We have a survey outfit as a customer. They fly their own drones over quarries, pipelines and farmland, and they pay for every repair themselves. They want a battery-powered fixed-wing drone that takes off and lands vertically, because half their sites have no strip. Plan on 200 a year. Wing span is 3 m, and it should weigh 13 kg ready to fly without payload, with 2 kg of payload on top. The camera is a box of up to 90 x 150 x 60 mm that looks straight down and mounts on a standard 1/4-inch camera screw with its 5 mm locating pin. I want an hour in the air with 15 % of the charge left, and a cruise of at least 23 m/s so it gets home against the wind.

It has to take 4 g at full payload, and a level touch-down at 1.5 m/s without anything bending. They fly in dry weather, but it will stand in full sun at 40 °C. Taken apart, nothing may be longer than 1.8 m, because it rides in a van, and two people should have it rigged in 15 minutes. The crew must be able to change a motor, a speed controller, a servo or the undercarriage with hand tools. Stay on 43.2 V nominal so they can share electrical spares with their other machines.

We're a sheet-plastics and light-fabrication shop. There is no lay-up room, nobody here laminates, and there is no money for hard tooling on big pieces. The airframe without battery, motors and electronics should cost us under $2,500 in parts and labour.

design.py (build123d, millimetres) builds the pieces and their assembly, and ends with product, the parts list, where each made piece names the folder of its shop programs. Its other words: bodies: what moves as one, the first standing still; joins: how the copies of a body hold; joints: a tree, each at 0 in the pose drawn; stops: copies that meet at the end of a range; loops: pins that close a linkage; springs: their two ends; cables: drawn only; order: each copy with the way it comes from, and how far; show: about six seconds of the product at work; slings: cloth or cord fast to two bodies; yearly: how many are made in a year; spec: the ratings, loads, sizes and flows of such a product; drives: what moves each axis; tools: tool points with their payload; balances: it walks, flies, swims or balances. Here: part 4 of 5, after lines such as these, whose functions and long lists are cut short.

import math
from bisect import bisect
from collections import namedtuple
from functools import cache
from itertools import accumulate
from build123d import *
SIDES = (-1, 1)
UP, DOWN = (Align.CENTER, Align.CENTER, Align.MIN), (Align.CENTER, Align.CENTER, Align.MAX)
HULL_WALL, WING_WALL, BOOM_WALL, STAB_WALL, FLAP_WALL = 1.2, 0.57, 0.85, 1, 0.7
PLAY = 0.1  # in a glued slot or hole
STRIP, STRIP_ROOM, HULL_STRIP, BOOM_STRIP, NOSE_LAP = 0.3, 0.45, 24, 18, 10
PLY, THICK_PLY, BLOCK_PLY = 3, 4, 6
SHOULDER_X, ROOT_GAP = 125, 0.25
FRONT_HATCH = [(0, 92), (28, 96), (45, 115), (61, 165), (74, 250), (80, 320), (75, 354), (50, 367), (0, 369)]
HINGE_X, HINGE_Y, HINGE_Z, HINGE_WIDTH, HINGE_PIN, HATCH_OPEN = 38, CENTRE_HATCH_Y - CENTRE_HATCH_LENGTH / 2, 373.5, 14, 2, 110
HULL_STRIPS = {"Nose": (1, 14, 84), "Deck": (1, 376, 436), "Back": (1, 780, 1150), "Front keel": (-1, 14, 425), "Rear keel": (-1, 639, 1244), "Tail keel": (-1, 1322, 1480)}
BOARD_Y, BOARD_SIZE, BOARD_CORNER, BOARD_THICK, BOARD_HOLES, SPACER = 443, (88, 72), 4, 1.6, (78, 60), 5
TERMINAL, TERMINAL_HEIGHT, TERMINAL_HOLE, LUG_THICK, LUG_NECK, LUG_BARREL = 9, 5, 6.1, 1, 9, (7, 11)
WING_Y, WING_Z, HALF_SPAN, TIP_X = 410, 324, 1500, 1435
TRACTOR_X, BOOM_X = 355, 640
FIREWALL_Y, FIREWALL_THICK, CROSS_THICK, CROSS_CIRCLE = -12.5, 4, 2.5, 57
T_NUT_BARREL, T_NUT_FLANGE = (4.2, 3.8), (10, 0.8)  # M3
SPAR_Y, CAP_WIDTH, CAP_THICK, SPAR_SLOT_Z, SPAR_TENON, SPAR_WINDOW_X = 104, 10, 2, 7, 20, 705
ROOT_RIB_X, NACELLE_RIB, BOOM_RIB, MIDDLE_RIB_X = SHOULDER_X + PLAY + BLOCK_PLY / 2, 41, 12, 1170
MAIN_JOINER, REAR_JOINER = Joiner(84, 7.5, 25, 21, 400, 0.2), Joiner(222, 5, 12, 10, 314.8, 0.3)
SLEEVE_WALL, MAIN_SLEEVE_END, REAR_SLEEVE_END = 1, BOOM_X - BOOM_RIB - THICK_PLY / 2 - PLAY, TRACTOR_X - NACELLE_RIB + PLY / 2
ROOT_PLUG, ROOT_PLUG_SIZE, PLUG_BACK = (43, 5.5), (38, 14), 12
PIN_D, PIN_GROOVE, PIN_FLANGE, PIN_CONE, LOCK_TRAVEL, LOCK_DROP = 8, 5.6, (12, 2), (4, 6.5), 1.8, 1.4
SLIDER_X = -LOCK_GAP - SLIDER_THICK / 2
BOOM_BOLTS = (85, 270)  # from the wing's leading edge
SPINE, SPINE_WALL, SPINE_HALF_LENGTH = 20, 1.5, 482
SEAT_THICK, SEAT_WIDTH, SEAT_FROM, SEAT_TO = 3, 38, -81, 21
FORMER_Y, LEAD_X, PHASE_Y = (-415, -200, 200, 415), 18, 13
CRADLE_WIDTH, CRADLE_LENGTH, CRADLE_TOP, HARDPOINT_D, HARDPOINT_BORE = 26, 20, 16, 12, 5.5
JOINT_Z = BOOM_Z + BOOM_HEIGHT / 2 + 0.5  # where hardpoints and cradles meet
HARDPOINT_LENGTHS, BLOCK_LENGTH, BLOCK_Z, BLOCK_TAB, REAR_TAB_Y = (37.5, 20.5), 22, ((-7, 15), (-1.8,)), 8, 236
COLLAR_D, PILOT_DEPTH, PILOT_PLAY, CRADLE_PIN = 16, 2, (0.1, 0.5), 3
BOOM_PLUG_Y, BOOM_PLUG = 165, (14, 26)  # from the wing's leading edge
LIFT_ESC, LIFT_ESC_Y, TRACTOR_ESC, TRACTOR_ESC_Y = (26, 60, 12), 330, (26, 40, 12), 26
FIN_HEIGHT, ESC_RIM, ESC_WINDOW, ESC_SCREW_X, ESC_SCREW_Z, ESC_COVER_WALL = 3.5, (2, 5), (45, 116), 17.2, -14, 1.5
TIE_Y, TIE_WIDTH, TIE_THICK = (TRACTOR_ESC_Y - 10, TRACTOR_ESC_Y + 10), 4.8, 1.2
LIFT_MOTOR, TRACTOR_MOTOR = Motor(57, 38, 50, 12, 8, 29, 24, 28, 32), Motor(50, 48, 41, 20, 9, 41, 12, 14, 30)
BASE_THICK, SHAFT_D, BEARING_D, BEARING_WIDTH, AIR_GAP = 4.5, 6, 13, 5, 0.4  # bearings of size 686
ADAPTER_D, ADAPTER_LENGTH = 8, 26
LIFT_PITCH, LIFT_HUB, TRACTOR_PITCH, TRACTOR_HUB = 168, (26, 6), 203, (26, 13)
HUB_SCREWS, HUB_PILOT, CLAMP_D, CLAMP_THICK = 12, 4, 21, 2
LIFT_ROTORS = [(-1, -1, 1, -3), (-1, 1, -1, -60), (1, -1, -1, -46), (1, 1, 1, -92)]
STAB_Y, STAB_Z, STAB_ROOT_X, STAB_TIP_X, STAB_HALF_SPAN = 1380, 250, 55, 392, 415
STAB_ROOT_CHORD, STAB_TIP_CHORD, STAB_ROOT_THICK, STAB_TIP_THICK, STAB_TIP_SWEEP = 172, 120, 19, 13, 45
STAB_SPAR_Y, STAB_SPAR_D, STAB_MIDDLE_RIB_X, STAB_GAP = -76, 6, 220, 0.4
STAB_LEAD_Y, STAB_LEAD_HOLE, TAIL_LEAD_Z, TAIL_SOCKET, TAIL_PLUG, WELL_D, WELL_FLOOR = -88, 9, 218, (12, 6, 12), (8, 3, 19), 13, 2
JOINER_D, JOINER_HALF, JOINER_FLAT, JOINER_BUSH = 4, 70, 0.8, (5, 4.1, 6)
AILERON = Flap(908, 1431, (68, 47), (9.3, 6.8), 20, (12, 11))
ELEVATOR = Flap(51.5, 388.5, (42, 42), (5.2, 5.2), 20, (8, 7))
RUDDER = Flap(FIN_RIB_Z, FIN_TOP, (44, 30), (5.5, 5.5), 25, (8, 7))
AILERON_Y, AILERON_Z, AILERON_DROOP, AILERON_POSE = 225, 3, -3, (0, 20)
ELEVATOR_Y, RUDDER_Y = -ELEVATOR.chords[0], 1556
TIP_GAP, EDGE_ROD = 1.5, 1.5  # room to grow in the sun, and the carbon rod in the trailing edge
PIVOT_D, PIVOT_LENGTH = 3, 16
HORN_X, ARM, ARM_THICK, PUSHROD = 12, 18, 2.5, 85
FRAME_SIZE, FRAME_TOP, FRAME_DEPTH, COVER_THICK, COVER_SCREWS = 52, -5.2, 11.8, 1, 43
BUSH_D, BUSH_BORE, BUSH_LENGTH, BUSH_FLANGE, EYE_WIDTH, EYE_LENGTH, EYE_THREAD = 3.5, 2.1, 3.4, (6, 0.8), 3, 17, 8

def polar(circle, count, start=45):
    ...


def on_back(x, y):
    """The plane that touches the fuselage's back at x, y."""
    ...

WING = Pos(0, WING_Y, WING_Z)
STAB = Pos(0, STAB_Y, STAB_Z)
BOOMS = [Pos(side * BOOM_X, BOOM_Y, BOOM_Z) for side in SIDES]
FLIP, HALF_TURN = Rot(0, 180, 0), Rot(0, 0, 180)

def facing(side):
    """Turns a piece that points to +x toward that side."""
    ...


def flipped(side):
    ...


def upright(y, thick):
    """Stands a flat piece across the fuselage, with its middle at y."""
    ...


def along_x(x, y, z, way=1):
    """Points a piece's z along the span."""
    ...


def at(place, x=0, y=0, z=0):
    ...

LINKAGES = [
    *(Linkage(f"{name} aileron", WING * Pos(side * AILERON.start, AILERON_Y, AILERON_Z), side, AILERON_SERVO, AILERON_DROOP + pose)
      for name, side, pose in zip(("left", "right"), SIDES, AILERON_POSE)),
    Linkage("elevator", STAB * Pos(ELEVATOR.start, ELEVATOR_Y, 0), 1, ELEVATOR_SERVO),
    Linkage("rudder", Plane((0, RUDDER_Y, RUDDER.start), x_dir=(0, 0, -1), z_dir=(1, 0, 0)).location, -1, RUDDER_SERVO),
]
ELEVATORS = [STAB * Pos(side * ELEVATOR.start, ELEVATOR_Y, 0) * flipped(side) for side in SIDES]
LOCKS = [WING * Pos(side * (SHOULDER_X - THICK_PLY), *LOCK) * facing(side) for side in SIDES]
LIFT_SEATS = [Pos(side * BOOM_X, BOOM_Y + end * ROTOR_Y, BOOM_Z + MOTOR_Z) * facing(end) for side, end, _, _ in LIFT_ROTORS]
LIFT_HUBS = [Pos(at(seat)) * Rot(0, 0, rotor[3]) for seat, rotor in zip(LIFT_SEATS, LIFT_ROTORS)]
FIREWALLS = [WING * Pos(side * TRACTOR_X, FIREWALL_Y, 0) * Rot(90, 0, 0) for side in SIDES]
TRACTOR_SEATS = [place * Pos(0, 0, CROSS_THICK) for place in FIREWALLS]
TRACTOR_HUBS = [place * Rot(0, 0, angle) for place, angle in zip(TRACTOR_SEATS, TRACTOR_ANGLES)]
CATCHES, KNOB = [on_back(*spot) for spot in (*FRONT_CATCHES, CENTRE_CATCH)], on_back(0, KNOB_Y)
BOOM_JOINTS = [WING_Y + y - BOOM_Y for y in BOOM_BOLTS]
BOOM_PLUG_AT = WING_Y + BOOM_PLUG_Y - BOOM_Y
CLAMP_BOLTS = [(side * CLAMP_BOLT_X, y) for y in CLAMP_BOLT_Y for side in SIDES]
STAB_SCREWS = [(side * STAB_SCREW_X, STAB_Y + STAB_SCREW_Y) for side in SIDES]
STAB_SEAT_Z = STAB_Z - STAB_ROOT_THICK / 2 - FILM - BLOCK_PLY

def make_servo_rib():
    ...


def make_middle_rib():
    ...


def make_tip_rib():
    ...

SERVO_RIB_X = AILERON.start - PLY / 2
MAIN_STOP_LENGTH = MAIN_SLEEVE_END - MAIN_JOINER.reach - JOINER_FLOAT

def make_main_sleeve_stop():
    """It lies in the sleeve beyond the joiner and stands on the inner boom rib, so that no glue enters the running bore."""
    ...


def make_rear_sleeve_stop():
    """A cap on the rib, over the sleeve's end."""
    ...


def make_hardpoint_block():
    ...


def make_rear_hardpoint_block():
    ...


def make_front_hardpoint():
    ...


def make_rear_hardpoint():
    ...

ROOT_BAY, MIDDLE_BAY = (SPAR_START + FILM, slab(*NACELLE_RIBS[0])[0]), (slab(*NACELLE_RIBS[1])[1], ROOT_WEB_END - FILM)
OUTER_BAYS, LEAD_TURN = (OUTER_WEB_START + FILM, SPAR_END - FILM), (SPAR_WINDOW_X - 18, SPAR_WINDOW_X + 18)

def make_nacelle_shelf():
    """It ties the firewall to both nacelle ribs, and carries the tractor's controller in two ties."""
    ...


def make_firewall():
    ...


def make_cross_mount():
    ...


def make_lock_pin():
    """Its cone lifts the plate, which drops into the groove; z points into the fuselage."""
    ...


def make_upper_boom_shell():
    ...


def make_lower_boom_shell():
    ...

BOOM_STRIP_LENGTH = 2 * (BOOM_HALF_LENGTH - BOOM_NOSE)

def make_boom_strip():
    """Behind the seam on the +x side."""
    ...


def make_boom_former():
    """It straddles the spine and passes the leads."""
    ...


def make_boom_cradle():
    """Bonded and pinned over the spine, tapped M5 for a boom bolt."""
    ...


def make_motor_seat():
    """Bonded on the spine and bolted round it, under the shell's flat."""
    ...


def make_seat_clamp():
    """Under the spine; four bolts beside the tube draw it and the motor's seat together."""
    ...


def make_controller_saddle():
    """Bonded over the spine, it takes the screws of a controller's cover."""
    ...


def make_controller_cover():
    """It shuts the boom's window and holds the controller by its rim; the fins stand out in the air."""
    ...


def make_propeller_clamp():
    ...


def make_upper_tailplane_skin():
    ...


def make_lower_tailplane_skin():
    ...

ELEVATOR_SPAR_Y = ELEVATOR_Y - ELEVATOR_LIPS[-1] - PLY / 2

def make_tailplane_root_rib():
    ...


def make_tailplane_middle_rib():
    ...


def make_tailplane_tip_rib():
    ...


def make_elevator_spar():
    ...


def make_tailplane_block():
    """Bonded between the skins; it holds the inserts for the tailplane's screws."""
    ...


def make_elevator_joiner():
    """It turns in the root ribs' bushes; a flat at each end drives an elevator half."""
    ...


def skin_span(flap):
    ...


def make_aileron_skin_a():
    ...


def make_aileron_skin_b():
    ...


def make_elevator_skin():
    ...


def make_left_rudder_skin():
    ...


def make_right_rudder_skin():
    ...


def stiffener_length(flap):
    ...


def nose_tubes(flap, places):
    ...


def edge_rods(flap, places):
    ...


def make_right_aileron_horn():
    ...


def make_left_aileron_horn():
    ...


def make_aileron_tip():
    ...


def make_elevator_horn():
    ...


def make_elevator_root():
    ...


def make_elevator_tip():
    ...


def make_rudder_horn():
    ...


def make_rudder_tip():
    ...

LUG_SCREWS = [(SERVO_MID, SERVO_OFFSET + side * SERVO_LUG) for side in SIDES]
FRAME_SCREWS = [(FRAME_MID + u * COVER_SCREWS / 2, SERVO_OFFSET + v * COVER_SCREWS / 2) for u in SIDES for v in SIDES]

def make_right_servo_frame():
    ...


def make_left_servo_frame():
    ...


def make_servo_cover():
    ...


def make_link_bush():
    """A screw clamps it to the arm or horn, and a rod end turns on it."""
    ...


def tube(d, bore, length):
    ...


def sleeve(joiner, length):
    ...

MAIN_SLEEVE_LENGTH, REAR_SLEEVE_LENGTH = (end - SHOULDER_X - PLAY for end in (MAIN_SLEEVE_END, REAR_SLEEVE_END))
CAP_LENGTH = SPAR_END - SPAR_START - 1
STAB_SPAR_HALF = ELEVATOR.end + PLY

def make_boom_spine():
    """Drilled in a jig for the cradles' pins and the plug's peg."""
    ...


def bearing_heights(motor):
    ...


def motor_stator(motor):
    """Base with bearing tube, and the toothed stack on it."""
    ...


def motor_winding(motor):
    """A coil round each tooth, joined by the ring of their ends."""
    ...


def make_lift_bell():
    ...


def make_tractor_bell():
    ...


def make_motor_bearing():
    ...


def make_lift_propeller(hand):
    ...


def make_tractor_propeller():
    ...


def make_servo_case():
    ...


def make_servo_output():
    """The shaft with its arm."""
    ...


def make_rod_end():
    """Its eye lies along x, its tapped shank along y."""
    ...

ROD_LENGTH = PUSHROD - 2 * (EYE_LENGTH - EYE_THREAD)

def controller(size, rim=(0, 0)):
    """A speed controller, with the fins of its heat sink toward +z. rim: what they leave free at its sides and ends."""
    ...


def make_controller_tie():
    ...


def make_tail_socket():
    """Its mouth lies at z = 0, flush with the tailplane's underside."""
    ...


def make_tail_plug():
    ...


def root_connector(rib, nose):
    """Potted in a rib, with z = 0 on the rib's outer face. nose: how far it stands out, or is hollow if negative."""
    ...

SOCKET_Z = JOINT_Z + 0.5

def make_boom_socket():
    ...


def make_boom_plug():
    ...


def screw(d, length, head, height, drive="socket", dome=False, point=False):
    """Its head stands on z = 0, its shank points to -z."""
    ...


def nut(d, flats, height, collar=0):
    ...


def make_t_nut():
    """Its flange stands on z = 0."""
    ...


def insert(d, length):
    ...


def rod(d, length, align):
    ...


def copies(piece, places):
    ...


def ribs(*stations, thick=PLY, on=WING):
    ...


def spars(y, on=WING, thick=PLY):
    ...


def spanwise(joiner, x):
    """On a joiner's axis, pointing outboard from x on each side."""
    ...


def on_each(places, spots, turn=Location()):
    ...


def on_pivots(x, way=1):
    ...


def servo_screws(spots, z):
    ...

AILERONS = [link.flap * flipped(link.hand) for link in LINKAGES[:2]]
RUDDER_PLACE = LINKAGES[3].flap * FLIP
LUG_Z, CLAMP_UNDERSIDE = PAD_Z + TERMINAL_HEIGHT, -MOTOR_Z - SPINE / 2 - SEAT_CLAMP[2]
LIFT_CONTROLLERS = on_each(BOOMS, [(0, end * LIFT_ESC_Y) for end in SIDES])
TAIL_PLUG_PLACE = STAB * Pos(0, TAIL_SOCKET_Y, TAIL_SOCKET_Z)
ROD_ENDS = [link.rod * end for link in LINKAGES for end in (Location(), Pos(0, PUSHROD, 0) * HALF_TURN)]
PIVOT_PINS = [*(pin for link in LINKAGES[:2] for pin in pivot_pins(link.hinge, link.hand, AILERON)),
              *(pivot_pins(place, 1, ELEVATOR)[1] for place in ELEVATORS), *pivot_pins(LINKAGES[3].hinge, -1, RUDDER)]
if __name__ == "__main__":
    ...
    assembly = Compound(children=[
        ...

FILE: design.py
        *copies(make_servo_rib(), ribs(SERVO_RIB_X)),  # Servo rib
        *copies(make_middle_rib(), ribs(MIDDLE_RIB_X)),  # Middle rib
        *copies(make_tip_rib(), ribs(AILERON.end + PLY / 2)),  # Tip rib
        *copies(sleeve(MAIN_JOINER, MAIN_SLEEVE_LENGTH), spanwise(MAIN_JOINER, SHOULDER_X + PLAY)),  # Main wing sleeve
        *copies(sleeve(REAR_JOINER, REAR_SLEEVE_LENGTH), spanwise(REAR_JOINER, SHOULDER_X + PLAY)),  # Rear wing sleeve
        *copies(make_main_sleeve_stop(), [WING * Pos(side * (MAIN_SLEEVE_END - MAIN_STOP_LENGTH / 2), MAIN_JOINER.y, MAIN_JOINER.z) for side in SIDES]),  # Main sleeve stop
        *copies(make_rear_sleeve_stop(), spanwise(REAR_JOINER, REAR_SLEEVE_END)),  # Rear sleeve stop
        *copies(make_lock_pin(), [lock * along_x(0, 0, 0, -1) for lock in LOCKS]),  # Lock pin
        *copies(root_connector(BLOCK_PLY, 7), [WING * along_x(side * (SHOULDER_X + PLAY), *ROOT_PLUG, -side) * HALF_TURN for side in SIDES]),  # Root plug
        *copies(make_hardpoint_block(), [WING * Pos(side * BOOM_X, BOOM_BOLTS[0], z) for side in SIDES for z in BLOCK_Z[0]]),  # Hardpoint block
        *copies(make_rear_hardpoint_block(), [WING * Pos(side * BOOM_X, BOOM_BOLTS[1], *BLOCK_Z[1]) for side in SIDES]),  # Rear hardpoint block
        *copies(make_front_hardpoint(), [Pos(side * BOOM_X, WING_Y + BOOM_BOLTS[0], JOINT_Z) for side in SIDES]),  # Front hardpoint
        *copies(make_rear_hardpoint(), [Pos(side * BOOM_X, WING_Y + BOOM_BOLTS[1], JOINT_Z) for side in SIDES]),  # Rear hardpoint
        *copies(make_boom_socket(), [Pos(side * BOOM_X, WING_Y + BOOM_PLUG_Y, SOCKET_Z) for side in SIDES]),  # Boom socket
        *copies(make_nacelle_shelf(), [WING * Pos(side * TRACTOR_X, 0, 0) for side in SIDES]),  # Nacelle shelf
        *copies(controller(TRACTOR_ESC), [WING * Pos(side * TRACTOR_X, TRACTOR_ESC_Y, 0) * FLIP for side in SIDES]),  # Tractor controller
        *copies(make_controller_tie(), [WING * Pos(side * TRACTOR_X, y, 0) for side in SIDES for y in TIE_Y]),  # Controller tie
        *copies(make_firewall(), FIREWALLS),  # Firewall
        *copies(make_t_nut(), on_each(FIREWALLS, [(*spot, -FIREWALL_THICK) for spot in polar(CROSS_CIRCLE, 4)], FLIP)),  # Firewall nut
        *copies(make_cross_mount(), FIREWALLS),  # Cross mount
        *copies(screw(3, 8, 5.5, 3), on_each(TRACTOR_SEATS, polar(CROSS_CIRCLE, 4))),  # Cross screw
        *copies(screw(3, 6, 5.5, 3), on_each(FIREWALLS, polar(TRACTOR_MOTOR.circle, 4), FLIP)),  # Tractor motor screw
        *copies(motor_stator(TRACTOR_MOTOR), TRACTOR_SEATS),  # Tractor stator
        *copies(motor_winding(TRACTOR_MOTOR), TRACTOR_SEATS),  # Tractor winding
        *copies(make_motor_bearing(), on_each(TRACTOR_SEATS, [(0, 0, z) for z in bearing_heights(TRACTOR_MOTOR)])),  # Tractor bearing
        *copies(make_tractor_bell(), TRACTOR_HUBS),  # Tractor bell
        *copies(make_tractor_propeller(), on_each(TRACTOR_HUBS, [(0, 0, TRACTOR_MOTOR.length)])),  # Tractor propeller
        *copies(tube(16, 8.4, 1.6), on_each(TRACTOR_HUBS, [(0, 0, TRACTOR_MOTOR.length + TRACTOR_HUB[1])])),  # Propeller washer
        *copies(nut(8, 13, 6.8, 2.4), on_each(TRACTOR_HUBS, [(0, 0, TRACTOR_MOTOR.length + TRACTOR_HUB[1] + 1.6)])),  # Propeller nut

        *copies(make_upper_boom_shell(), BOOMS),  # Upper boom shell
        *copies(make_lower_boom_shell(), BOOMS),  # Lower boom shell
        *copies(make_boom_spine(), BOOMS),  # Boom spine
        *copies(make_boom_strip(), [boom * facing(side) for boom in BOOMS for side in SIDES]),  # Boom strip
        *copies(make_boom_former(), [boom * upright(y, THICK_PLY) for boom in BOOMS for y in FORMER_Y]),  # Boom former
        *copies(make_boom_cradle(), on_each(BOOMS, [(0, y) for y in BOOM_JOINTS])),  # Boom cradle
        *copies(rod(CRADLE_PIN, CRADLE_WIDTH, UP), [boom * along_x(-CRADLE_WIDTH / 2, y, 0) for boom in BOOMS for y in BOOM_JOINTS]),  # Cradle pin
        *copies(make_boom_plug(), on_each(BOOMS, [(0, BOOM_PLUG_AT)])),  # Boom plug
        *copies(controller(LIFT_ESC, ESC_RIM), on_each(LIFT_CONTROLLERS, [(0, 0, -SPINE / 2)], FLIP)),  # Lift controller
        *copies(make_controller_saddle(), LIFT_CONTROLLERS),  # Controller saddle
        *copies(make_controller_cover(), LIFT_CONTROLLERS),  # Controller cover
        *copies(screw(2.9, 13, 5.5, 2.4, "cross", True, True), on_each(LIFT_CONTROLLERS, [(side * ESC_SCREW_X, 0, ESC_SCREW_Z) for side in SIDES], FLIP)),  # Controller screw
        *copies(screw(5, 45, 8.5, 5), [Pos(side * BOOM_X, WING_Y + BOOM_BOLTS[0], JOINT_Z + HARDPOINT_LENGTHS[0]) for side in SIDES]),  # Front boom bolt
        *copies(screw(5, 30, 8.5, 5), [Pos(side * BOOM_X, WING_Y + BOOM_BOLTS[1], JOINT_Z + HARDPOINT_LENGTHS[1]) for side in SIDES]),  # Rear boom bolt
        *copies(make_motor_seat(), on_each(LIFT_SEATS, [(0, 0, -SEAT_THICK)])),  # Motor seat
        *copies(make_seat_clamp(), on_each(LIFT_SEATS, [(0, 0, CLAMP_UNDERSIDE)])),  # Seat clamp
        *copies(screw(3, 30, 5.7, 1.65, dome=True), on_each(LIFT_SEATS, CLAMP_BOLTS)),  # Seat bolt
        *copies(nut(3, 5.5, 2.4, 1.6), on_each(LIFT_SEATS, [(*spot, CLAMP_UNDERSIDE) for spot in CLAMP_BOLTS], FLIP)),  # Seat nut
        *copies(tube(7, 3.2, 0.5), on_each(LIFT_SEATS, [(*spot, -SEAT_THICK) for spot in polar(LIFT_MOTOR.circle, 4)], FLIP)),  # Lift motor washer
        *copies(screw(3, 8, 5.5, 3), on_each(LIFT_SEATS, [(*spot, -SEAT_THICK - 0.5) for spot in polar(LIFT_MOTOR.circle, 4)], FLIP)),  # Lift motor screw
        *copies(motor_stator(LIFT_MOTOR), LIFT_SEATS),  # Lift stator
        *copies(motor_winding(LIFT_MOTOR), LIFT_SEATS),  # Lift winding
        *copies(make_motor_bearing(), on_each(LIFT_SEATS, [(0, 0, z) for z in bearing_heights(LIFT_MOTOR)])),  # Lift bearing
        *copies(make_lift_bell(), LIFT_HUBS),  # Lift bell
        *copies(make_lift_propeller(1), on_each(LIFT_HUBS[::3], [(0, 0, LIFT_MOTOR.length)])),  # Anticlockwise propeller
        *copies(make_lift_propeller(-1), on_each(LIFT_HUBS[1:3], [(0, 0, LIFT_MOTOR.length)])),  # Clockwise propeller
        *copies(make_propeller_clamp(), on_each(LIFT_HUBS, [(0, 0, LIFT_MOTOR.length + LIFT_HUB[1])])),  # Propeller clamp
        *copies(screw(3, 12, 5.5, 3), on_each(LIFT_HUBS, [(*spot, LIFT_MOTOR.length + LIFT_HUB[1] + CLAMP_THICK) for spot in polar(HUB_SCREWS, 2, 0)])),  # Propeller screw

        STAB * make_upper_tailplane_skin(),  # Upper tailplane skin-1
        STAB * make_lower_tailplane_skin(),  # Lower tailplane skin-1
        STAB * along_x(-STAB_SPAR_HALF, STAB_SPAR_Y, 0) * tube(STAB_SPAR_D, STAB_SPAR_D - 2, 2 * STAB_SPAR_HALF),  # Tailplane spar-1
        *copies(make_tailplane_root_rib(), ribs(ELEVATOR.start - PLY / 2, on=STAB)),  # Tailplane root rib
        *copies(make_tailplane_middle_rib(), ribs(STAB_MIDDLE_RIB_X, on=STAB)),  # Tailplane middle rib
        *copies(make_tailplane_tip_rib(), ribs(ELEVATOR.end + PLY / 2, on=STAB)),  # Tailplane tip rib
        *copies(make_elevator_spar(), spars(ELEVATOR_SPAR_Y, STAB)),  # Elevator spar
        STAB * make_tailplane_block(),  # Tailplane block-1
        TAIL_PLUG_PLACE * make_tail_socket(),  # Tail socket-1
        TAIL_PLUG_PLACE * make_tail_plug(),  # Tail plug-1
        *copies(tube(*JOINER_BUSH), [STAB * along_x(side * ELEVATOR.start, ELEVATOR_Y, 0, -side) for side in SIDES]),  # Joiner bush
        *copies(insert(4, 8), [Pos(*spot, STAB_Z - STAB_ROOT_THICK / 2 + STAB_WALL + PLAY) * FLIP for spot in STAB_SCREWS]),  # Tailplane insert
        *copies(tube(9, 4.3, 0.8), [Pos(*spot, STAB_SEAT_Z - WELL_FLOOR) * FLIP for spot in STAB_SCREWS]),  # Tailplane washer
        *copies(screw(4, 16, 7, 4), [Pos(*spot, STAB_SEAT_Z - WELL_FLOOR - 0.8) * FLIP for spot in STAB_SCREWS]),  # Tailplane screw

        *copies(make_aileron_skin_a(), AILERONS),  # Aileron skin A
        *copies(make_aileron_skin_b(), AILERONS),  # Aileron skin B
        LINKAGES[0].flap * make_left_aileron_horn(),  # Left aileron horn-1
        LINKAGES[1].flap * make_right_aileron_horn(),  # Right aileron horn-1
        *copies(make_aileron_tip(), AILERONS),  # Aileron tip
        *copies(make_elevator_skin(), [half * turn for half in ELEVATORS for turn in (Location(), Pos(sum(skin_span(ELEVATOR)), 0, 0) * FLIP)]),  # Elevator skin
        ELEVATORS[0] * make_elevator_root(),  # Elevator root-1
        ELEVATORS[1] * make_elevator_horn(),  # Elevator horn-1
        *copies(make_elevator_tip(), ELEVATORS),  # Elevator tip
        STAB * Pos(0, ELEVATOR_Y, 0) * make_elevator_joiner(),  # Elevator joiner-1
        RUDDER_PLACE * make_left_rudder_skin(),  # Left rudder skin-1
        RUDDER_PLACE * make_right_rudder_skin(),  # Right rudder skin-1
        RUDDER_PLACE * make_rudder_horn(),  # Rudder horn-1
        RUDDER_PLACE * make_rudder_tip(),  # Rudder tip-1
        *nose_tubes(AILERON, AILERONS),  # Aileron tube
        *edge_rods(AILERON, AILERONS),  # Aileron edge rod
        *nose_tubes(ELEVATOR, ELEVATORS),  # Elevator tube
        *edge_rods(ELEVATOR, ELEVATORS),  # Elevator edge rod
        *nose_tubes(RUDDER, [RUDDER_PLACE]),  # Rudder tube
        *edge_rods(RUDDER, [RUDDER_PLACE]),  # Rudder edge rod
        *copies(rod(PIVOT_D, PIVOT_LENGTH, UP), PIVOT_PINS),  # Pivot pin
        *copies(make_left_servo_frame(), [link.frame for link in LINKAGES if link.hand < 0]),  # Left servo frame
        *copies(make_right_servo_frame(), [link.frame for link in LINKAGES if link.hand > 0]),  # Right servo frame
        *copies(make_servo_case(), [link.frame * flipped(link.hand) for link in LINKAGES]),  # Servo case
        *copies(make_servo_output(), [link.arm * facing(link.hand) for link in LINKAGES]),  # Servo arm
        *copies(make_servo_cover(), [link.frame * Pos(0, 0, FRAME_TOP - COVER_THICK * (link.hand > 0)) * flipped(link.hand) for link in LINKAGES]),  # Servo cover
        *copies(screw(2.2, 6.5, 4.2, 1.8, "cross", True, True), servo_screws(LUG_SCREWS, -1)),  # Servo screw
        *copies(screw(2.2, 6.5, 4.2, 1.8, "cross", True, True), servo_screws(FRAME_SCREWS, FRAME_TOP - COVER_THICK)),  # Cover screw
        *copies(make_link_bush(), on_pivots(ARM_THICK / 2)),  # Link bush
        *copies(screw(2, 10, 3.8, 2), on_pivots(ARM_THICK / 2 + BUSH_LENGTH + BUSH_FLANGE[1])),  # Link screw
        *copies(nut(2, 4, 1.6, 0.6), on_pivots(-ARM_THICK / 2, -1)),  # Link nut
        *copies(make_rod_end(), ROD_ENDS),  # Rod end
        *copies(nut(2, 4, 1.6), on_each(ROD_ENDS, [(0, EYE_LENGTH)], Rot(-90, 0, 0))),  # Lock nut
        *copies(rod(2, ROD_LENGTH, DOWN), [link.rod * Pos(0, EYE_LENGTH - EYE_THREAD, 0) * Rot(90, 0, 0) for link in LINKAGES]),  # Pushrod
    ])

# ---------------------------------------------------------------- pieces

GREY, CARBON = "#b9bdc0 paint", "#232427 plastic"
MADE = [
    ("PC", GREY, ["Left fuselage half", "Right fuselage half", "Front hatch", "Centre hatch", "Deck panel", "Left upper wing skin", "Left lower wing skin",
                  "Right upper wing skin", "Right lower wing skin", "Upper boom shell", "Lower boom shell", "Upper tailplane skin", "Lower tailplane skin",
                  "Aileron skin A", "Aileron skin B", "Elevator skin", "Left rudder skin", "Right rudder skin", "Servo cover"]),
    ("PC", "dark grey plastic", ["Front hatch frame", "Front sill", "Rear sill"]),
    ("plywood", "birch", ["Nose bulkhead", "Main bulkhead", "Gear bulkhead", "Aft bulkhead", "Cone bulkhead", "Tail bulkhead", "Battery tray", "Payload tray",
                          "Tailplane seat", "Longeron", "Power tray", "Avionics tray", "Radio tray", "Fin rib", "Fin spar", "Shoulder rib", "Spar web",
                          "Aileron spar", "Root rib", "Inner nacelle rib", "Outer nacelle rib", "Torque rib", "Inner boom rib", "Outer boom rib", "Servo rib", "Middle rib",
                          "Tip rib", "Main sleeve stop", "Rear sleeve stop", "Hardpoint block", "Nacelle shelf", "Boom former", "Tailplane root rib",
                          "Tailplane middle rib", "Tailplane tip rib", "Elevator spar", "Root web", "Rear hardpoint block", "Camera plate", "Camera plate rib"]),
    ("plywood", "black paint", ["Firewall"]),
    ("spruce", "spruce", ["Tray rail", "Battery stop"]),
    ("PA12", GREY, ["Nose cap", "Fin cap", "Left aileron horn", "Right aileron horn", "Aileron tip", "Elevator root", "Elevator horn", "Elevator tip",
                    "Rudder horn", "Rudder tip", "Left fixed hinge leaf", "Right fixed hinge leaf", "Left moving hinge leaf", "Right moving hinge leaf",
                    "Tail cover", "Payload hatch", "Controller cover"]),
    ("PA12", "dark grey plastic", ["Hatch tongue", "Lock housing", "Lock slider", "Tailplane block", "Front leg saddle", "Rear leg saddle",
                                   "Left servo frame", "Right servo frame", "Sleeve filler", "Controller saddle"]),
    ("PA12", "black plastic", ["Antenna mount", "Hatch knob"]),
    ("aluminium 7075-T6", "black paint", ["Leg bow"]),
    ("aluminium 6061-T6", "aluminium", ["Leg post", "Front hardpoint", "Rear hardpoint", "Boom cradle", "Motor seat", "Seat clamp", "Cross mount", "Lock button", "Propeller clamp"]),
    ("stainless steel 303", "stainless steel", ["Lock pin", "Elevator joiner"]),
    ("stainless steel 304", "stainless steel", ["Lock plate", "Lock spring"]),
    ("brass C360", "brass", ["Link bush"]),
    ("foam", "dark grey foam", ["Damper pad", "Battery pad"]),
    ("FR4", "green plastic", ["Distribution board"]),
]
# Screws in metal threads take medium threadlocker, except those of hatches, camera plate, tailplane and terminals; nuts have nylon inserts, or jam against a rod end
STANDARD = {
    "Hatch insert": "INSERT M3x3", "Hatch screw": "ISO7380 M3x6", "Tray screw": "TAPPING 2.9x9.5", "Leg screw": "ISO7380 M5x16",
    "Board screw": "ISO4762 M3x16", "Board nut": "ISO10511 M3", "Cross screw": "ISO4762 M3x8",
    "Tractor motor screw": "ISO4762 M3x6", "Propeller washer": "ISO7089 M8", "Propeller nut": "ISO7040 M8", "Front boom bolt": "ISO4762 M5x45",
    "Rear boom bolt": "ISO4762 M5x30", "Lift motor screw": "ISO4762 M3x8", "Propeller screw": "ISO4762 M3x12", "Tailplane insert": "INSERT M4x8",
    "Tailplane washer": "ISO7089 M4", "Tailplane screw": "ISO4762 M4x16", "Pivot pin": "ISO2338 3x16", "Hinge pin": "ISO2338 2x14", "Servo screw": "TAPPING 2.2x6.5",
    "Cover screw": "TAPPING 2.2x6.5", "Link screw": "ISO4762 M2x10", "Link nut": "ISO10511 M2", "Lock nut": "ISO4032 M2", "Pushrod": f"ROD M2x{ROD_LENGTH}",
    "Plate washer": "ISO7089 M3", "Plate screw": "ISO4762 M3x8", "Camera pin": "ISO2338 5x8", "Terminal screw": "ISO7380 M4x8", "Cradle pin": "ISO2338 3x26",
    "Controller screw": "TAPPING 2.9x13", "Seat bolt": "ISO7380 M3x30", "Seat nut": "ISO10511 M3", "Lift motor washer": "ISO7089 M3",
}
LIFT_UNIT, TRACTOR_UNIT = "brushless outrunner motor 57 x 29, 200 kV, 12S to 51 V, 40 A", "brushless outrunner motor 4120, 250 kV, 12S to 51 V, 35 A"
SERVO_UNIT = "wing servo 30 x 30 x 10, 7.4 V 1.5 A, 0.8 N m, steel gears, magnetic encoder"


def unit(name, grams, finish="black plastic", material="ABS", threads=()):
    return {"bought": name, "grams": grams, "finish": finish, "material": material, **({"threads": list(threads)} if threads else {})}


def carbon(name, area, length):
    return unit(f"carbon {name} x {length:.0f}", round(area * length * 1.55e-3, 1), CARBON, "carbon fibre")


def carbon_tube(d, bore, length, kind="roll-wrapped"):
    return carbon(f"{kind} tube {d} x {bore:g}", math.pi / 4 * (d ** 2 - bore ** 2), length)


def carbon_sleeve(joiner, length):
    return carbon_tube(joiner.d + 2 * SLEEVE_WALL, joiner.d + joiner.play, length, "braided")


def seam_strip(width, length):
    return {**unit(f"glass-epoxy seam strip {width} x {STRIP} x {length:.0f}", round(width * STRIP * length * 1.7e-3, 1), "#c9c8a4 plastic", "glass fibre"), "flexible": True}


def poured_foam(litres):
    return unit(f"two-part polyurethane resin that rises to {litres} l of rigid foam, 25 kg/m3", round(25 * litres), "#e6dcb4 plastic", "polyurethane")


def thread(d, pitch, start, end, male=False):
    return {"male": male, "d": d, "pitch": pitch, "from": list(start), "to": list(end)}


def base_threads(motor):
    return [thread(3, 0.5, (*spot, 0), (*spot, BASE_THICK)) for spot in polar(motor.circle, 4)]


HANDS, FLAPS = ("Left", "Right"), {"Aileron": AILERON, "Elevator": ELEVATOR, "Rudder": RUDDER}
CORES = {"root nose core": 0.3, "middle nose core": 0.4, "outer nose core": 2, "rear core": 3.3, "aileron bay core": 1.3}  # litres
BOUGHT = {
    "Main joiner": carbon_tube(MAIN_JOINER.d, MAIN_JOINER.bore, 2 * MAIN_JOINER.reach),
    "Rear joiner": carbon_tube(REAR_JOINER.d, REAR_JOINER.bore, 2 * REAR_JOINER.reach),
    "Main centre sleeve": carbon_sleeve(MAIN_JOINER, 2 * SHOULDER_X),
    "Rear centre sleeve": carbon_sleeve(REAR_JOINER, 2 * SHOULDER_X),
    "Main wing sleeve": carbon_sleeve(MAIN_JOINER, MAIN_SLEEVE_LENGTH),
    "Rear wing sleeve": carbon_sleeve(REAR_JOINER, REAR_SLEEVE_LENGTH),
    "Tailplane spar": carbon_tube(STAB_SPAR_D, STAB_SPAR_D - 2, 2 * STAB_SPAR_HALF),
    "Spar cap": carbon(f"strip {CAP_WIDTH} x {CAP_THICK}", CAP_WIDTH * CAP_THICK, CAP_LENGTH),
    "Boom spine": carbon(f"square tube {SPINE} x {SPINE_WALL}", 4 * SPINE_WALL * (SPINE - SPINE_WALL), 2 * SPINE_HALF_LENGTH),
    "Lift stator": unit(LIFT_UNIT, 105, "dark grey paint", "steel", base_threads(LIFT_MOTOR)),
    "Lift winding": unit(LIFT_UNIT, 50, "copper", "copper"),
    "Lift bearing": unit(LIFT_UNIT, 2.5, "steel", "steel"),
    "Lift bell": unit(LIFT_UNIT, 90, "black paint", "aluminium",
                      [thread(3, 0.5, (*spot, LIFT_MOTOR.length), (*spot, LIFT_MOTOR.length - 5.5)) for spot in polar(HUB_SCREWS, 2, 0)]),
    "Tractor stator": unit(TRACTOR_UNIT, 130, "dark grey paint", "steel", base_threads(TRACTOR_MOTOR)),
    "Tractor winding": unit(TRACTOR_UNIT, 55, "copper", "copper"),
    "Tractor bearing": unit(TRACTOR_UNIT, 2.5, "steel", "steel"),
    "Tractor bell": unit(TRACTOR_UNIT, 120, "aluminium", "aluminium",
                         [thread(ADAPTER_D, 1.25, (0, 0, TRACTOR_MOTOR.length + ADAPTER_LENGTH), (0, 0, TRACTOR_MOTOR.length + 10), True)]),
    "Anticlockwise propeller": unit("carbon propeller 20 x 6.6, anticlockwise", 42, "#3a4656 plastic", "carbon fibre"),
    "Clockwise propeller": unit("carbon propeller 20 x 6.6, clockwise", 42, "#3a4656 plastic", "carbon fibre"),
    "Tractor propeller": unit("beech propeller 15 x 8", 45, "cherry", "beech"),
    "Lift controller": unit("brushless speed controller 80 V 60 A with current limit, capacitors and heat sink", 55, "dark grey paint", "aluminium"),
    "Tractor controller": unit("brushless speed controller 80 V 40 A with current limit, capacitors and heat sink", 45, "dark grey paint", "aluminium"),
    "Controller tie": {**unit("heat-stabilised cable tie 4.8 x 200", 0.7, material="PA6"), "flexible": True},
    "Servo case": unit(SERVO_UNIT, 21, "#b02a24 paint", "aluminium"),
    "Servo arm": unit(SERVO_UNIT, 2, material="aluminium"),
    "Rod end": unit("nylon rod end M2", 0.4, material="PA6", threads=[thread(2, 0.4, (0, EYE_LENGTH, 0), (0, EYE_LENGTH - EYE_THREAD - 1, 0))]),
    "Battery pack": unit("lithium-ion battery 6S7P of 18650 power cells (3 Ah, 30 A each), 21.6 V 21 Ah, with protection, 125 A fuse, thermistor and QS8 socket", 2090, "#2f62b0 plastic"),
    "Battery plug": unit("anti-spark plug QS8-S, 150 A", 20, "yellow plastic", "PA6"),
    "Arming socket": unit("socket QS8, 150 A", 18, material="PA6"),
    "Arming plug": unit("anti-spark loop plug QS8-S, 150 A", 24, material="PA6"),
    "Board terminal": unit("solder-in screw terminal M4, 130 A", 3, "tin", "brass", [thread(4, 0.7, (0, 0, TERMINAL_HEIGHT), (0, 0, -BOARD_THICK - 0.5))]),
    "Battery lug": unit("crimp ring lug M4 for 8 AWG", 3, "tin", "copper"),
    "Wing lug": unit("crimp ring lug M4 for 10 AWG, angled", 2.5, "tin", "copper"),
    "Battery strap": {**unit("hook-and-loop strap 20 x 500", 10, "black fabric", "fabric"), "flexible": True},
    "Hatch stay": {**unit("nylon webbing 10 x 400", 3, "black fabric", "fabric"), "flexible": True},
    **dict.fromkeys(("Firewall nut", "Tray nut"), unit("pronged T-nut M3", 0.7, "zinc steel", "steel", [thread(3, 0.5, (0, 0, -T_NUT_BARREL[1]), (0, 0, T_NUT_FLANGE[1]))])),
    "Board spacer": unit("nylon spacer 6 x 3.2 x 5", 0.1, "white plastic", "PA6"),
    "Flight controller": unit("flight controller 5 V 3 W with gyroscopes, accelerometers, barometer and 14 outputs", 60),
    "Servo regulator": unit("step-down regulator 80 V to 7.4 V 8 A with short-circuit protection", 25, "dark grey paint", "aluminium"),
    "Avionics regulator": unit("step-down regulator 80 V to 5.2 V 3 A with short-circuit protection", 20),
    "Satellite receiver": unit("GNSS receiver with compass, 5 V 0.2 A", 35),
    "Telemetry radio": unit("telemetry radio 900 MHz, 5 V 0.8 A", 30, "aluminium", "aluminium"),
    "Control receiver": unit("radio control receiver 2.4 GHz, 5 V 0.1 A", 10),
    "Arming button": unit("arming push button with lamp, 3.3 V", 3, "red plastic"),
    "Airspeed sensor": unit("differential pressure sensor, 5 V 0.01 A", 6),
    "Pitot tube": unit("pitot tube 4 x 50", 3, "aluminium", "aluminium"),
    "Antenna socket": unit("SMA bulkhead socket with cap", 4, material="brass"),
    "Root socket": unit("blind-mating panel socket, floating, 2 power contacts of 130 A and 7 signal contacts", 22, material="PA6"),
    "Root plug": unit("blind-mating panel plug, 2 power contacts of 130 A and 7 signal contacts", 24, material="PA6"),
    "Boom socket": unit("blind-mating panel socket, floating, 2 power contacts of 90 A and 4 signal contacts", 13, material="PA6"),
    "Boom plug": unit("blind-mating panel plug, 2 power contacts of 90 A and 4 signal contacts", 12, material="PA6"),
    "Tail socket": unit("keyed servo socket, 3 contacts of 3 A", 1, material="PA6"),
    "Tail plug": unit("keyed servo plug, 3 contacts of 3 A", 0.6, material="PA6"),
    "Payload socket": unit("keyed socket for a camera's supply and trigger, 5 V 1 A", 3, material="PA6"),
    "Joiner bush": unit("brass bearing tube {} x {} x {}".format(*JOINER_BUSH), 0.3, "brass", "brass"),
    "Boom strip": seam_strip(BOOM_STRIP, BOOM_STRIP_LENGTH),
    **{f"{name} strip": seam_strip(HULL_STRIP, end - start) for name, (_, start, end) in HULL_STRIPS.items()},
    **{f"{hand} inner nose strip": seam_strip(3 * NOSE_LAP, ROOT_BAY[1] - ROOT_BAY[0]) for hand in HANDS},
    **{f"{hand} outer nose strip": seam_strip(3 * NOSE_LAP, OUTER_BAYS[1] - MIDDLE_BAY[0]) for hand in HANDS},
    **{f"{hand} {name}": poured_foam(litres) for hand in HANDS for name, litres in CORES.items()},
    **{f"{name} tube": carbon_tube(*flap.tube, stiffener_length(flap)) for name, flap in FLAPS.items()},
    **{f"{name} edge rod": carbon(f"rod {EDGE_ROD}", math.pi / 4 * EDGE_ROD ** 2, stiffener_length(flap)) for name, flap in FLAPS.items()},
}
PIECES = {**{name: {"folder": name.lower().replace(" ", "_"), "material": material, "finish": finish} for material, finish, names in MADE for name in names},
          **{name: {"bought": standard} for name, standard in STANDARD.items()}, **BOUGHT}


# ---------------------------------------------------------------- bodies, joints and joins

def one(name, index=0):
    return f"{name}-{index + 1}"


def some(name, count, index=0):
    """The copies of a piece in the wing, boom, rotor or linkage of that index, each of which has so many."""
    return [one(name, index * count + k) for k in range(count)]


def way(place, x=0, y=0, z=0):
    return tuple(round(b - a, 6) for a, b in zip(place.position, (place * Pos(x, y, z)).position))


HALVES, SILLS = [one(f"{hand} fuselage half") for hand in HANDS], ["Front sill-1", "Rear sill-1"]
SADDLES = ["Front leg saddle-1", "Rear leg saddle-1"]
KEEL_STRIPS, BACK_STRIPS = ([one(f"{name} strip") for name, strip in HULL_STRIPS.items() if strip[0] == side] for side in SIDES)
FIXED_LEAVES, MOVING_LEAVES = ([one(f"{hand} {kind} hinge leaf") for hand in HANDS] for kind in ("fixed", "moving"))
ROTORS = [f"{end} {side} rotor" for side in ("left", "right") for end in ("front", "rear")]
TRACTORS, LOCK_NAMES = ["left tractor", "right tractor"], ["left wing lock", "right wing lock"]
LIFT_PROPELLERS = ["Anticlockwise propeller-1", "Clockwise propeller-1", "Clockwise propeller-2", "Anticlockwise propeller-2"]
SERVO_FRAMES = ["Left servo frame-1", "Right servo frame-1", "Right servo frame-2", "Left servo frame-2"]
# Each surface: root cap, tip cap, the skins on the +z and the -z side of its place, nose tube and edge rod
SURFACES = [*([one(f"{hand} aileron horn"), one("Aileron tip", i), one("Aileron skin A", i), one("Aileron skin B", i), one("Aileron tube", i), one("Aileron edge rod", i)]
              for i, hand in enumerate(HANDS)),
            *([one(root), one("Elevator tip", i), *some("Elevator skin", 2, i), one("Elevator tube", i), one("Elevator edge rod", i)]
              for i, root in enumerate(("Elevator root", "Elevator horn"))),
            ["Rudder horn-1", "Rudder tip-1", "Left rudder skin-1", "Right rudder skin-1", "Rudder tube-1", "Rudder edge rod-1"]]
FLAP_BODIES = [SURFACES[0], SURFACES[1], [*SURFACES[2], *SURFACES[3], "Elevator joiner-1"], SURFACES[4]]
WING_RIBS = ["Inner nacelle rib", "Outer nacelle rib", "Torque rib", "Inner boom rib", "Outer boom rib", "Servo rib", "Middle rib"]
STAB_RIBS = ["Tailplane root rib", "Tailplane middle rib", "Tailplane tip rib"]
BULKHEADS = [one(f"{name} bulkhead") for name in ("Nose", "Main", "Gear", "Aft", "Cone", "Tail")]


def link_pin(index):
    return [one(name, index) for name in ("Link bush", "Link screw", "Link nut")]


def slider(i):
    return [one(name, i) for name in ("Lock slider", "Lock plate", "Lock button")]


def hinge(name, on, place, axis, **more):
    return {"name": name, "type": "hinge", "on": on, "moves": name, "at": at(place), "axis": axis, **more}


BODIES, JOINTS, LOOPS, DRIVES = {"airframe": HALVES}, [], [], []
for k, name in enumerate(ROTORS):
    BODIES[name] = [one("Lift bell", k), LIFT_PROPELLERS[k], one("Propeller clamp", k), *some("Propeller screw", 2, k)]
    JOINTS.append(hinge(name, "airframe", LIFT_SEATS[k], (0, 0, LIFT_ROTORS[k][2])))
    DRIVES.append({"joint": name, "by": [one("Lift stator", k), one("Lift bell", k)], "rated": 1.2, "peak": 1.9, "speed": 6800 * 6})
for k, name in enumerate(TRACTORS):
    BODIES[name] = [one(piece, k) for piece in ("Tractor bell", "Tractor propeller", "Propeller washer", "Propeller nut")]
    JOINTS.append(hinge(name, "airframe", TRACTOR_SEATS[k], (0, -1, 0)))
    DRIVES.append({"joint": name, "by": [one("Tractor stator", k), one("Tractor bell", k)], "rated": 0.5, "peak": 1.2, "speed": 9000 * 6})
for k, (link, flap, pose) in enumerate(zip(LINKAGES, (AILERON, AILERON, ELEVATOR, RUDDER), (*AILERON_POSE, 0, 0))):
    arm, pushrod = f"{link.name} servo arm", f"{link.name} pushrod"
    BODIES.update({link.name: FLAP_BODIES[k] + link_pin(2 * k + 1), arm: [one("Servo arm", k), *link_pin(2 * k)],
                   pushrod: [one("Pushrod", k), *some("Rod end", 2, k), *some("Lock nut", 2, k)]})
    JOINTS += [hinge(link.name, "airframe", link.hinge, link.axis, range=[-flap.travel - pose, flap.travel - pose]),
               hinge(arm, "airframe", link.arm, link.axis), hinge(pushrod, arm, link.rod, link.axis)]
    LOOPS.append({"between": [pushrod, link.name], "at": at(link.rod, 0, PUSHROD), "axis": link.axis})
    DRIVES.append({"joint": link.name, "by": [one("Servo case", k), one("Servo arm", k)], "rated": 0.5, "peak": 0.8, "speed": 450})
for k, name in enumerate(LOCK_NAMES):
    BODIES[name] = slider(k)
    JOINTS.append({"name": name, "type": "slide", "on": "airframe", "moves": name, "at": at(LOCKS[k], SLIDER_X), "axis": (0, 0, 1), "range": [0, LOCK_TRAVEL]})
BODIES.update({"centre hatch": ["Centre hatch-1", "Hatch knob-1", *MOVING_LEAVES], "hatch screw": ["Hatch screw-3"]})
JOINTS += [{"name": "hatch screw", "type": "screw", "on": "airframe", "moves": "hatch screw", "at": tuple(CATCHES[2].origin), "axis": tuple(CATCHES[2].z_dir),
            "pitch": 0.5, "range": [0, 13 * 360], "comes_out": True},
           hinge("centre hatch", "airframe", Pos(0, HINGE_Y, HINGE_Z), (1, 0, 0), range=[0, HATCH_OPEN], after={"hatch screw": 13 * 360}, holds_by="hand")]


def glue(piece, *others):
    return [[piece, other, "glue"] for other in others]

def fuselage_joins():
    joins = glue(*HALVES)
    for piece in (*BULKHEADS, "Battery tray-1", "Payload tray-1", "Tailplane seat-1", "Fin rib-1", "Fin spar-1", "Front hatch frame-1", *SILLS, *SADDLES, *KEEL_STRIPS, *BACK_STRIPS,
                  "Nose cap-1", "Fin cap-1", "Antenna mount-1", "Deck panel-1"):
        joins += glue(piece, *HALVES)
    joins += glue("Battery tray-1", *BULKHEADS[:2], "Battery stop-1", "Airspeed sensor-1", *some("Leg post", 2))
    joins += glue("Payload tray-1", *BULKHEADS[1:3], *some("Leg post", 2, 1), *some("Tray nut", 4), "Payload socket-1")
    joins += glue("Camera plate-1", *some("Camera plate rib", 2), "Camera pin-1") + glue("Payload hatch-1", *some("Camera plate rib", 2))
    joins += glue("Arming socket-1", "Payload tray-1", "Longeron-2") + [["Arming plug-1", "Arming socket-1", "press"]]
    joins += [[terminal, "Distribution board-1", "solder"] for terminal in some("Board terminal", 6)]
    joins += glue(SADDLES[0], "Battery tray-1", BULKHEADS[1], *some("Leg post", 2)) + glue(SADDLES[1], "Payload tray-1", BULKHEADS[2], *some("Leg post", 2, 1))
    joins += glue("Tailplane seat-1", BULKHEADS[5]) + glue("Fin rib-1", "Fin spar-1", SERVO_FRAMES[3], "Pivot pin-7") + glue("Fin cap-1", "Pivot pin-8")
    joins += glue("Nose cap-1", "Pitot tube-1") + glue("Antenna mount-1", *some("Antenna socket", 2))
    joins += glue("Front hatch-1", "Hatch tongue-1") + glue("Centre hatch-1", "Hatch knob-1", *MOVING_LEAVES)
    joins += glue("Avionics tray-1", "Damper pad-1", "Servo regulator-1", "Avionics regulator-1") + glue("Damper pad-1", "Flight controller-1")
    joins += glue("Battery pad-1", "Battery pack-2") + glue("Hatch stay-1", "Centre hatch-1", "Rear centre sleeve-1")
    joins += glue("Radio tray-1", *some("Tray rail", 2), "Satellite receiver-1", "Telemetry radio-1", "Control receiver-1") + glue("Arming button-1", HALVES[1])
    joins += [[one("Hatch insert", k), ledge, "press"] for k, ledge in enumerate(("Front hatch frame-1", "Front hatch frame-1", SILLS[1]))]
    for i, half in enumerate(HALVES):
        joins += glue(one("Longeron", i), *BULKHEADS[1:4], "Battery tray-1", "Payload tray-1", one("Tray rail", i), "Main centre sleeve-1", "Rear centre sleeve-1")
        joins += glue(one("Shoulder rib", i), half, "Main centre sleeve-1", "Rear centre sleeve-1", one("Lock housing", i), one("Root socket", i))
        joins += glue(*slider(i)) + glue(FIXED_LEAVES[i], half, one("Hinge pin", i))
        joins += [[one("Battery strap", i), one("Battery pack", i), "tie"], [one("Battery strap", i), "Battery tray-1", "tie"],
                  [one("Battery plug", i), one("Battery pack", i), "press"]]
    return joins


def wing_cores(i):
    return [one(f"{HANDS[i]} {name}") for name in CORES]


def nose_strips(i):
    return [one(f"{HANDS[i]} {name} nose strip") for name in ("inner", "outer")]


def wing_joins(i):
    skins = [one(f"{HANDS[i]} {level} wing skin") for level in ("lower", "upper")]
    rib_copies = [one(name, i) for name in ("Root rib", *WING_RIBS, "Tip rib")]
    root, inner, outer, torque, boom_inner, boom_outer, servo, middle, tip = rib_copies
    blocks, caps, fillers = [*some("Hardpoint block", 2, i), one("Rear hardpoint block", i)], some("Spar cap", 2, i), some("Sleeve filler", 2, i)
    joins = glue(*skins) + glue(one("Root web", i), root, inner, outer, torque, *caps, *fillers) + glue(torque, boom_inner)
    joins += glue(one("Spar web", i), boom_inner, boom_outer, servo, middle, tip, *caps) + glue(one("Aileron spar", i), servo, middle, tip)
    for skin, cap in zip(skins, caps):
        joins += glue(skin, *rib_copies, cap, one("Aileron spar", i), one("Firewall", i), *nose_strips(i), *wing_cores(i))
    joins += glue(one("Main wing sleeve", i), root, inner, outer, torque, *fillers, one("Main sleeve stop", i))
    joins += glue(one("Rear wing sleeve", i), root, inner) + glue(inner, one("Rear sleeve stop", i))
    joins += glue(root, one("Lock pin", i), one("Root plug", i)) + glue(servo, SERVO_FRAMES[i], one("Pivot pin", 2 * i)) + glue(tip, one("Pivot pin", 2 * i + 1))
    joins += glue(boom_inner, *blocks, one("Boom socket", i)) + glue(boom_outer, *blocks, one("Boom socket", i))
    joins += glue(one("Front hardpoint", i), *blocks[:2]) + glue(one("Rear hardpoint", i), blocks[2])
    joins += [[tie, one(name, i), "tie"] for tie in some("Controller tie", 2, i) for name in ("Tractor controller", "Nacelle shelf")]
    return joins + glue(one("Nacelle shelf", i), inner, outer, one("Firewall", i), one("Tractor controller", i)) + glue(one("Firewall", i), *some("Firewall nut", 4, i))


def boom_joins(i):
    upper, lower, formers, seats = one("Upper boom shell", i), one("Lower boom shell", i), some("Boom former", 4, i), some("Motor seat", 2, i)
    strips, cradles = some("Boom strip", 2, i), some("Boom cradle", 2, i)
    return (glue(one("Boom spine", i), *formers, *seats, *cradles, *some("Controller saddle", 2, i), *some("Lift controller", 2, i), one("Boom plug", i))
            + glue(upper, lower, *formers, *seats, *strips) + glue(lower, *formers, *strips) + [[*pair, "glue"] for pair in zip(some("Cradle pin", 2, i), cradles)])


def tail_joins():
    skins, rib_copies = ["Lower tailplane skin-1", "Upper tailplane skin-1"], [copy for name in STAB_RIBS for copy in some(name, 2)]
    joins = glue(*skins) + glue("Tailplane spar-1", *rib_copies) + glue("Tailplane root rib-2", SERVO_FRAMES[2])
    joins += glue("Elevator joiner-1", "Elevator root-1", "Elevator horn-1") + [[copy, "Tailplane block-1", "press"] for copy in some("Tailplane insert", 2)]
    joins += glue("Tail socket-1", "Tailplane block-1") + [["Tail plug-1", "Tail socket-1", "press"]]
    for i, skin in enumerate(skins):
        joins += glue(skin, *rib_copies, *some("Elevator spar", 2), "Tailplane block-1")
        joins += glue(one("Elevator spar", i), *(one(name, i) for name in STAB_RIBS)) + glue(one("Tailplane tip rib", i), one("Pivot pin", 4 + i))
        joins += glue(one("Tailplane root rib", i), one("Joiner bush", i))
    for root, tip, upper, lower, *stiffeners in SURFACES:
        joins += glue(upper, lower, root, tip, *stiffeners) + glue(lower, root, tip, *stiffeners)
    return joins


# ---------------------------------------------------------------- order of assembly

ABOVE, BELOW, AHEAD, BEHIND = (0, 0, 1), (0, 0, -1), (0, -1, 0), (0, 1, 0)
OUTBOARD = [(side, 0, 0) for side in SIDES]


def put(pieces, direction=None, travel=None, **more):
    step = {"put": [pieces] if isinstance(pieces, str) else pieces, **more}
    return {**step, "from": direction, "travel": travel} if direction else step


def group(name, steps):
    return {"group": name, "steps": steps}


def motor(kind, k):
    return [one(f"{kind} stator", k), one(f"{kind} winding", k), *some(f"{kind} bearing", 2, k), one(f"{kind} bell", k)]


def surface_group(name, pieces, place):
    root, tip, upper, lower, *stiffeners = pieces
    return group(name, [put(lower), put([root, tip, *stiffeners], way(place, z=1), 40), put(upper, way(place, z=1), 30)])


def linkage_steps(k):
    """A servo goes into its frame, under its cover; the pushrod is pinned to arm and horn."""
    link, pushrod = LINKAGES[k], f"{LINKAGES[k].name} pushrod"
    out, along = way(link.frame, z=-1), way(link.hinge, link.hand)
    ends = [put(one(name, 2 * k + n), way(link.rod, y=end), 20) for name in ("Lock nut", "Rod end") for n, end in enumerate(SIDES)]
    return [put([one("Servo case", k), one("Servo arm", k)], out, 30), put(some("Servo screw", 2, k), out, 20),
            put(one("Servo cover", k), out, 30), put(some("Cover screw", 4, k), out, 20),
            group(pushrod, [put(one("Pushrod", k)), *ends]),
            put(f"@{pushrod}", along, 20), put(some("Link bush", 2, k), along, 10), put(some("Link screw", 2, k), along, 15),
            put(some("Link nut", 2, k), way(link.hinge, -link.hand), 8)]


def fuselage_steps():
    steps = [put("Main bulkhead-1"), put("Battery tray-1", AHEAD, 20), put("Nose bulkhead-1", AHEAD, 20), put("Payload tray-1", BEHIND, 20),
             put("Gear bulkhead-1", BEHIND, 20), put(some("Longeron", 2), ABOVE, 180), put("Aft bulkhead-1", BEHIND, 20),
             put([*some("Tray nut", 4), "Payload socket-1", "Arming socket-1"], ABOVE, 180),
             put(SADDLES, BELOW, 40), put(some("Tray rail", 2), ABOVE, 100), put(["Battery stop-1", "Radio tray-1"], ABOVE, 100),
             put(["Main centre sleeve-1", "Rear centre sleeve-1"], OUTBOARD[1], 260)]
    for i, out in enumerate(OUTBOARD):
        shoulder = f"{HANDS[i].lower()} shoulder"
        steps += [group(shoulder, [put(one("Lock slider", i)), put(one("Lock plate", i), OUTBOARD[1 - i], 10), put(one("Lock spring", i), ABOVE, 10),
                                   put(one("Lock housing", i), OUTBOARD[1 - i], 20), put(one("Shoulder rib", i), out, 20), put(one("Root socket", i), OUTBOARD[1 - i], 30)]),
                  put(f"@{shoulder}", out, 40)]
    steps += [put([*SILLS, *BACK_STRIPS], ABOVE, 60), put(KEEL_STRIPS[:2], BELOW, 60), put(HALVES[1], OUTBOARD[1], 150),
              put(["Front hatch frame-1", KEEL_STRIPS[2]], OUTBOARD[0], 220), put("Cone bulkhead-1", path=[(0, -60, 0), (-220, 0, 0)]),
              group("tailplane seat", [put("Tail bulkhead-1"), put("Tailplane seat-1", BEHIND, 20)]), put("@tailplane seat", path=[(0, -30, 0), (-120, 0, 0)]),
              put("Fin rib-1", OUTBOARD[0], 40), put(["Fin spar-1", SERVO_FRAMES[3]], OUTBOARD[0], 40), put(HALVES[0], OUTBOARD[0], 150),
              put("Nose cap-1", AHEAD, 20), put("Pitot tube-1", AHEAD, 60), put(["Fin cap-1", "Antenna mount-1", "Deck panel-1"], ABOVE, 20), put(some("Antenna socket", 2), ABOVE, 25),
              put(some("Lock button", 2), BELOW, 20), put(some("Leg post", 4), BELOW, 45), put(some("Leg bow", 2), BELOW, 20), put(some("Leg screw", 4), BELOW, 25),
              *(put(one("Hatch insert", k), tuple(catch.z_dir), 15) for k, catch in enumerate(CATCHES))]
    return steps


def tail_steps():
    steps = [put("Tailplane spar-1")]
    steps += [put(one("Tailplane root rib", i), out, 360) for i, out in enumerate(OUTBOARD)]
    steps += [put(one("Joiner bush", i), out, 20) for i, out in enumerate(OUTBOARD)] + [put("Elevator joiner-1", OUTBOARD[1], 150)]
    for i, out in enumerate(OUTBOARD):
        half = f"{HANDS[i].lower()} elevator half"
        steps += [put(one("Tailplane middle rib", i), out, 190), put(one("Elevator spar", i), ABOVE, 30), surface_group(half, SURFACES[2 + i], ELEVATORS[i]),
                  put(f"@{half}", out, 30), put(one("Tailplane tip rib", i), out, 20), put(one("Pivot pin", 4 + i), out, 20)]
    steps += [put(SERVO_FRAMES[2], BELOW, 30), put("Lower tailplane skin-1", BELOW, 40),
              group("tailplane block", [put("Tailplane block-1"), put(some("Tailplane insert", 2), BELOW, 15)]), put("@tailplane block", ABOVE, 30),
              put("Tail socket-1", ABOVE, 30), put("Upper tailplane skin-1", ABOVE, 30)]
    return [group("tailplane", steps), put("@tailplane", OUTBOARD[1], 480), put("Tail plug-1", BELOW, 50), put("Tail cover-1", BELOW, 50),
            put(some("Tailplane washer", 2), BELOW, 40), put(some("Tailplane screw", 2), BELOW, 50),
            *linkage_steps(2), surface_group("rudder", SURFACES[4], RUDDER_PLACE), put("@rudder", BEHIND, 40),
            put("Pivot pin-7", BELOW, 25), put("Pivot pin-8", ABOVE, 25), *linkage_steps(3)]


def boom_steps(i):
    on_spine = [copy for name, count in (("Boom former", 4), ("Boom cradle", 2), ("Motor seat", 2), ("Controller saddle", 2), ("Boom plug", 1)) for copy in some(name, count, i)]
    steps = [put(one("Boom spine", i)), put(on_spine, ABOVE, 40), put(some("Cradle pin", 2, i), OUTBOARD[1], 30),
             put(some("Seat clamp", 2, i), BELOW, 20), put(some("Seat bolt", 8, i), ABOVE, 35), put(some("Seat nut", 8, i), BELOW, 12),
             *(put(strip, out, 20) for strip, out in zip(some("Boom strip", 2, i), OUTBOARD)),
             put(one("Upper boom shell", i), ABOVE, 40), put(one("Lower boom shell", i), BELOW, 40), put(some("Lift controller", 2, i), BELOW, 30),
             put(some("Controller cover", 2, i), BELOW, 20), put(some("Controller screw", 4, i), BELOW, 25)]
    for k in (2 * i, 2 * i + 1):
        steps += [put(motor("Lift", k), ABOVE, 20), put(some("Lift motor washer", 4, k), BELOW, 45), put(some("Lift motor screw", 4, k), BELOW, 45)]
    return steps


def wing_steps(i):
    name, out, inward = f"{HANDS[i].lower()} wing", OUTBOARD[i], OUTBOARD[1 - i]
    caps = some("Spar cap", 2, i)
    rib_copies = [one(rib, i) for rib in WING_RIBS]
    steps = [put(one("Root web", i)), put(rib_copies[:2], ABOVE, 50), put(rib_copies[2], out, 20), put(one("Root rib", i), inward, 20),
             put([one("Lock pin", i), one("Root plug", i)], out, 40), put(some("Sleeve filler", 2, i), ABOVE, 50),
             put([one("Main wing sleeve", i), one("Rear wing sleeve", i)], inward, 520), put(one("Main sleeve stop", i), out, 240), put(one("Rear sleeve stop", i), ABOVE, 40),
             put(rib_copies[3], out, 20), put([*some("Hardpoint block", 2, i), one("Rear hardpoint block", i), one("Boom socket", i)], out, 30), put(rib_copies[4], out, 20),
             put(one("Spar web", i), out, 40), put(rib_copies[5:], ABOVE, 50), put(caps[0], BELOW, 20), put(caps[1], ABOVE, 20), put(one("Tip rib", i), out, 20),
             put(one("Aileron spar", i), BEHIND, 120), put(SERVO_FRAMES[i], BELOW, 30), put(one("Nacelle shelf", i), ABOVE, 40), put(nose_strips(i), AHEAD, 30),
             group(f"{name} firewall", [put(one("Firewall", i)), put(some("Firewall nut", 4, i), BEHIND, 10)]), put(f"@{name} firewall", AHEAD, 20),
             surface_group(f"{name} aileron", SURFACES[i], AILERONS[i]), put(f"@{name} aileron", BEHIND, 120),
             put(one("Pivot pin", 2 * i), inward, 20), put(one("Pivot pin", 2 * i + 1), out, 20),
             put(one(f"{HANDS[i]} lower wing skin"), BELOW, 60), put(one(f"{HANDS[i]} upper wing skin"), ABOVE, 60),
             put([one("Front hardpoint", i), one("Rear hardpoint", i)], BELOW, 50), put(wing_cores(i), in_place="poured"),
             put(one("Tractor controller", i), BELOW, 50), put(some("Controller tie", 2, i), in_place="threaded"), *linkage_steps(i),
             group(f"{name} motor", [put(motor("Tractor", i)), put(one("Cross mount", i), BEHIND, 10), put(some("Tractor motor screw", 4, i), BEHIND, 15)]),
             put(f"@{name} motor", AHEAD, 30), put(some("Cross screw", 4, i), AHEAD, 60),
             group(f"{name} boom", boom_steps(i)), put(f"@{name} boom", BELOW, 30), put([one("Front boom bolt", i), one("Rear boom bolt", i)], ABOVE, 55)]
    return [group(name, steps), put(f"@{name}", out, 310, aside={copy: (0, 0, LOCK_TRAVEL) for copy in slider(i)})]


def fitting_out_steps():
    """Most of this goes in through the hatches of the finished airframe, and comes out the same way."""
    return [group("power tray", [put("Distribution board-1"), put(some("Board terminal", 6), ABOVE, 20), put(some("Board spacer", 4), BELOW, 20), put("Power tray-1", BELOW, 20),
                                 put(some("Board screw", 4), ABOVE, 30), put(some("Board nut", 4), BELOW, 12),
                                 put(some("Battery lug", 2), ABOVE, 20), put(some("Terminal screw", 2), ABOVE, 20)]),
            put("@power tray", path=[(0, 130, 0), (0, 0, 130)]), put(some("Wing lug", 4), path=[(0, 0, 45), (0, 25, 0), (0, 0, 60)]), put(some("Terminal screw", 6)[2:], ABOVE, 100),
            put(["Telemetry radio-1", "Control receiver-1"], path=[(0, -70, 0), (0, 0, 120)]),
            put("Avionics tray-1", ABOVE, 120), put(some("Tray screw", 6), ABOVE, 100),
            put(["Damper pad-1", "Servo regulator-1", "Avionics regulator-1", "Satellite receiver-1"], ABOVE, 120), put("Arming button-1", OUTBOARD[1], 20),
            put("Flight controller-1", ABOVE, 120), put("Airspeed sensor-1", ABOVE, 140),
            put("Battery pack-2", path=[(0, -66, 0), (0, 0, 200)]), put("Battery pad-1", ABOVE, 200), put("Battery pack-1", ABOVE, 200),
            put(some("Battery strap", 2), in_place="threaded"),
            put(some("Battery plug", 2), path=[(0, 13, 0), (0, 0, 120)]),
            group("camera plate", [put("Camera plate-1"), put("Camera pin-1", ABOVE, 20), put(some("Camera plate rib", 2), BELOW, 20), put("Payload hatch-1", BELOW, 20)]),
            put("@camera plate", BELOW, 110), put(some("Plate washer", 4), BELOW, 40), put(some("Plate screw", 4), BELOW, 45),
            group("front hatch", [put("Front hatch-1"), put("Hatch tongue-1", BELOW, 20)]),
            put("@front hatch", path=[(0, 14, 9), (0, 0, 80)], turn={"at": tuple(on_back(*FRONT_HATCH[0]).origin), "axis": (1, 0, 0), "angle": 8}),
            put("Centre hatch-1", ABOVE, 60), put(["Hatch knob-1", *MOVING_LEAVES], ABOVE, 15), put(FIXED_LEAVES, ABOVE, 15),
            *(put(one("Hinge pin", i), out, 20) for i, out in enumerate(OUTBOARD)),
            put("Hatch stay-1", in_place="wound"), *(put(one("Hatch screw", k), tuple(catch.z_dir), 15) for k, catch in enumerate(CATCHES)),
            put(LIFT_PROPELLERS, ABOVE, 20), put(some("Propeller clamp", 4), ABOVE, 15), put(some("Propeller screw", 8), ABOVE, 20),
            put(some("Tractor propeller", 2), AHEAD, 35), put(some("Propeller washer", 2), AHEAD, 20), put(some("Propeller nut", 2), AHEAD, 20),
            put("Arming plug-1", OUTBOARD[1], 30)]
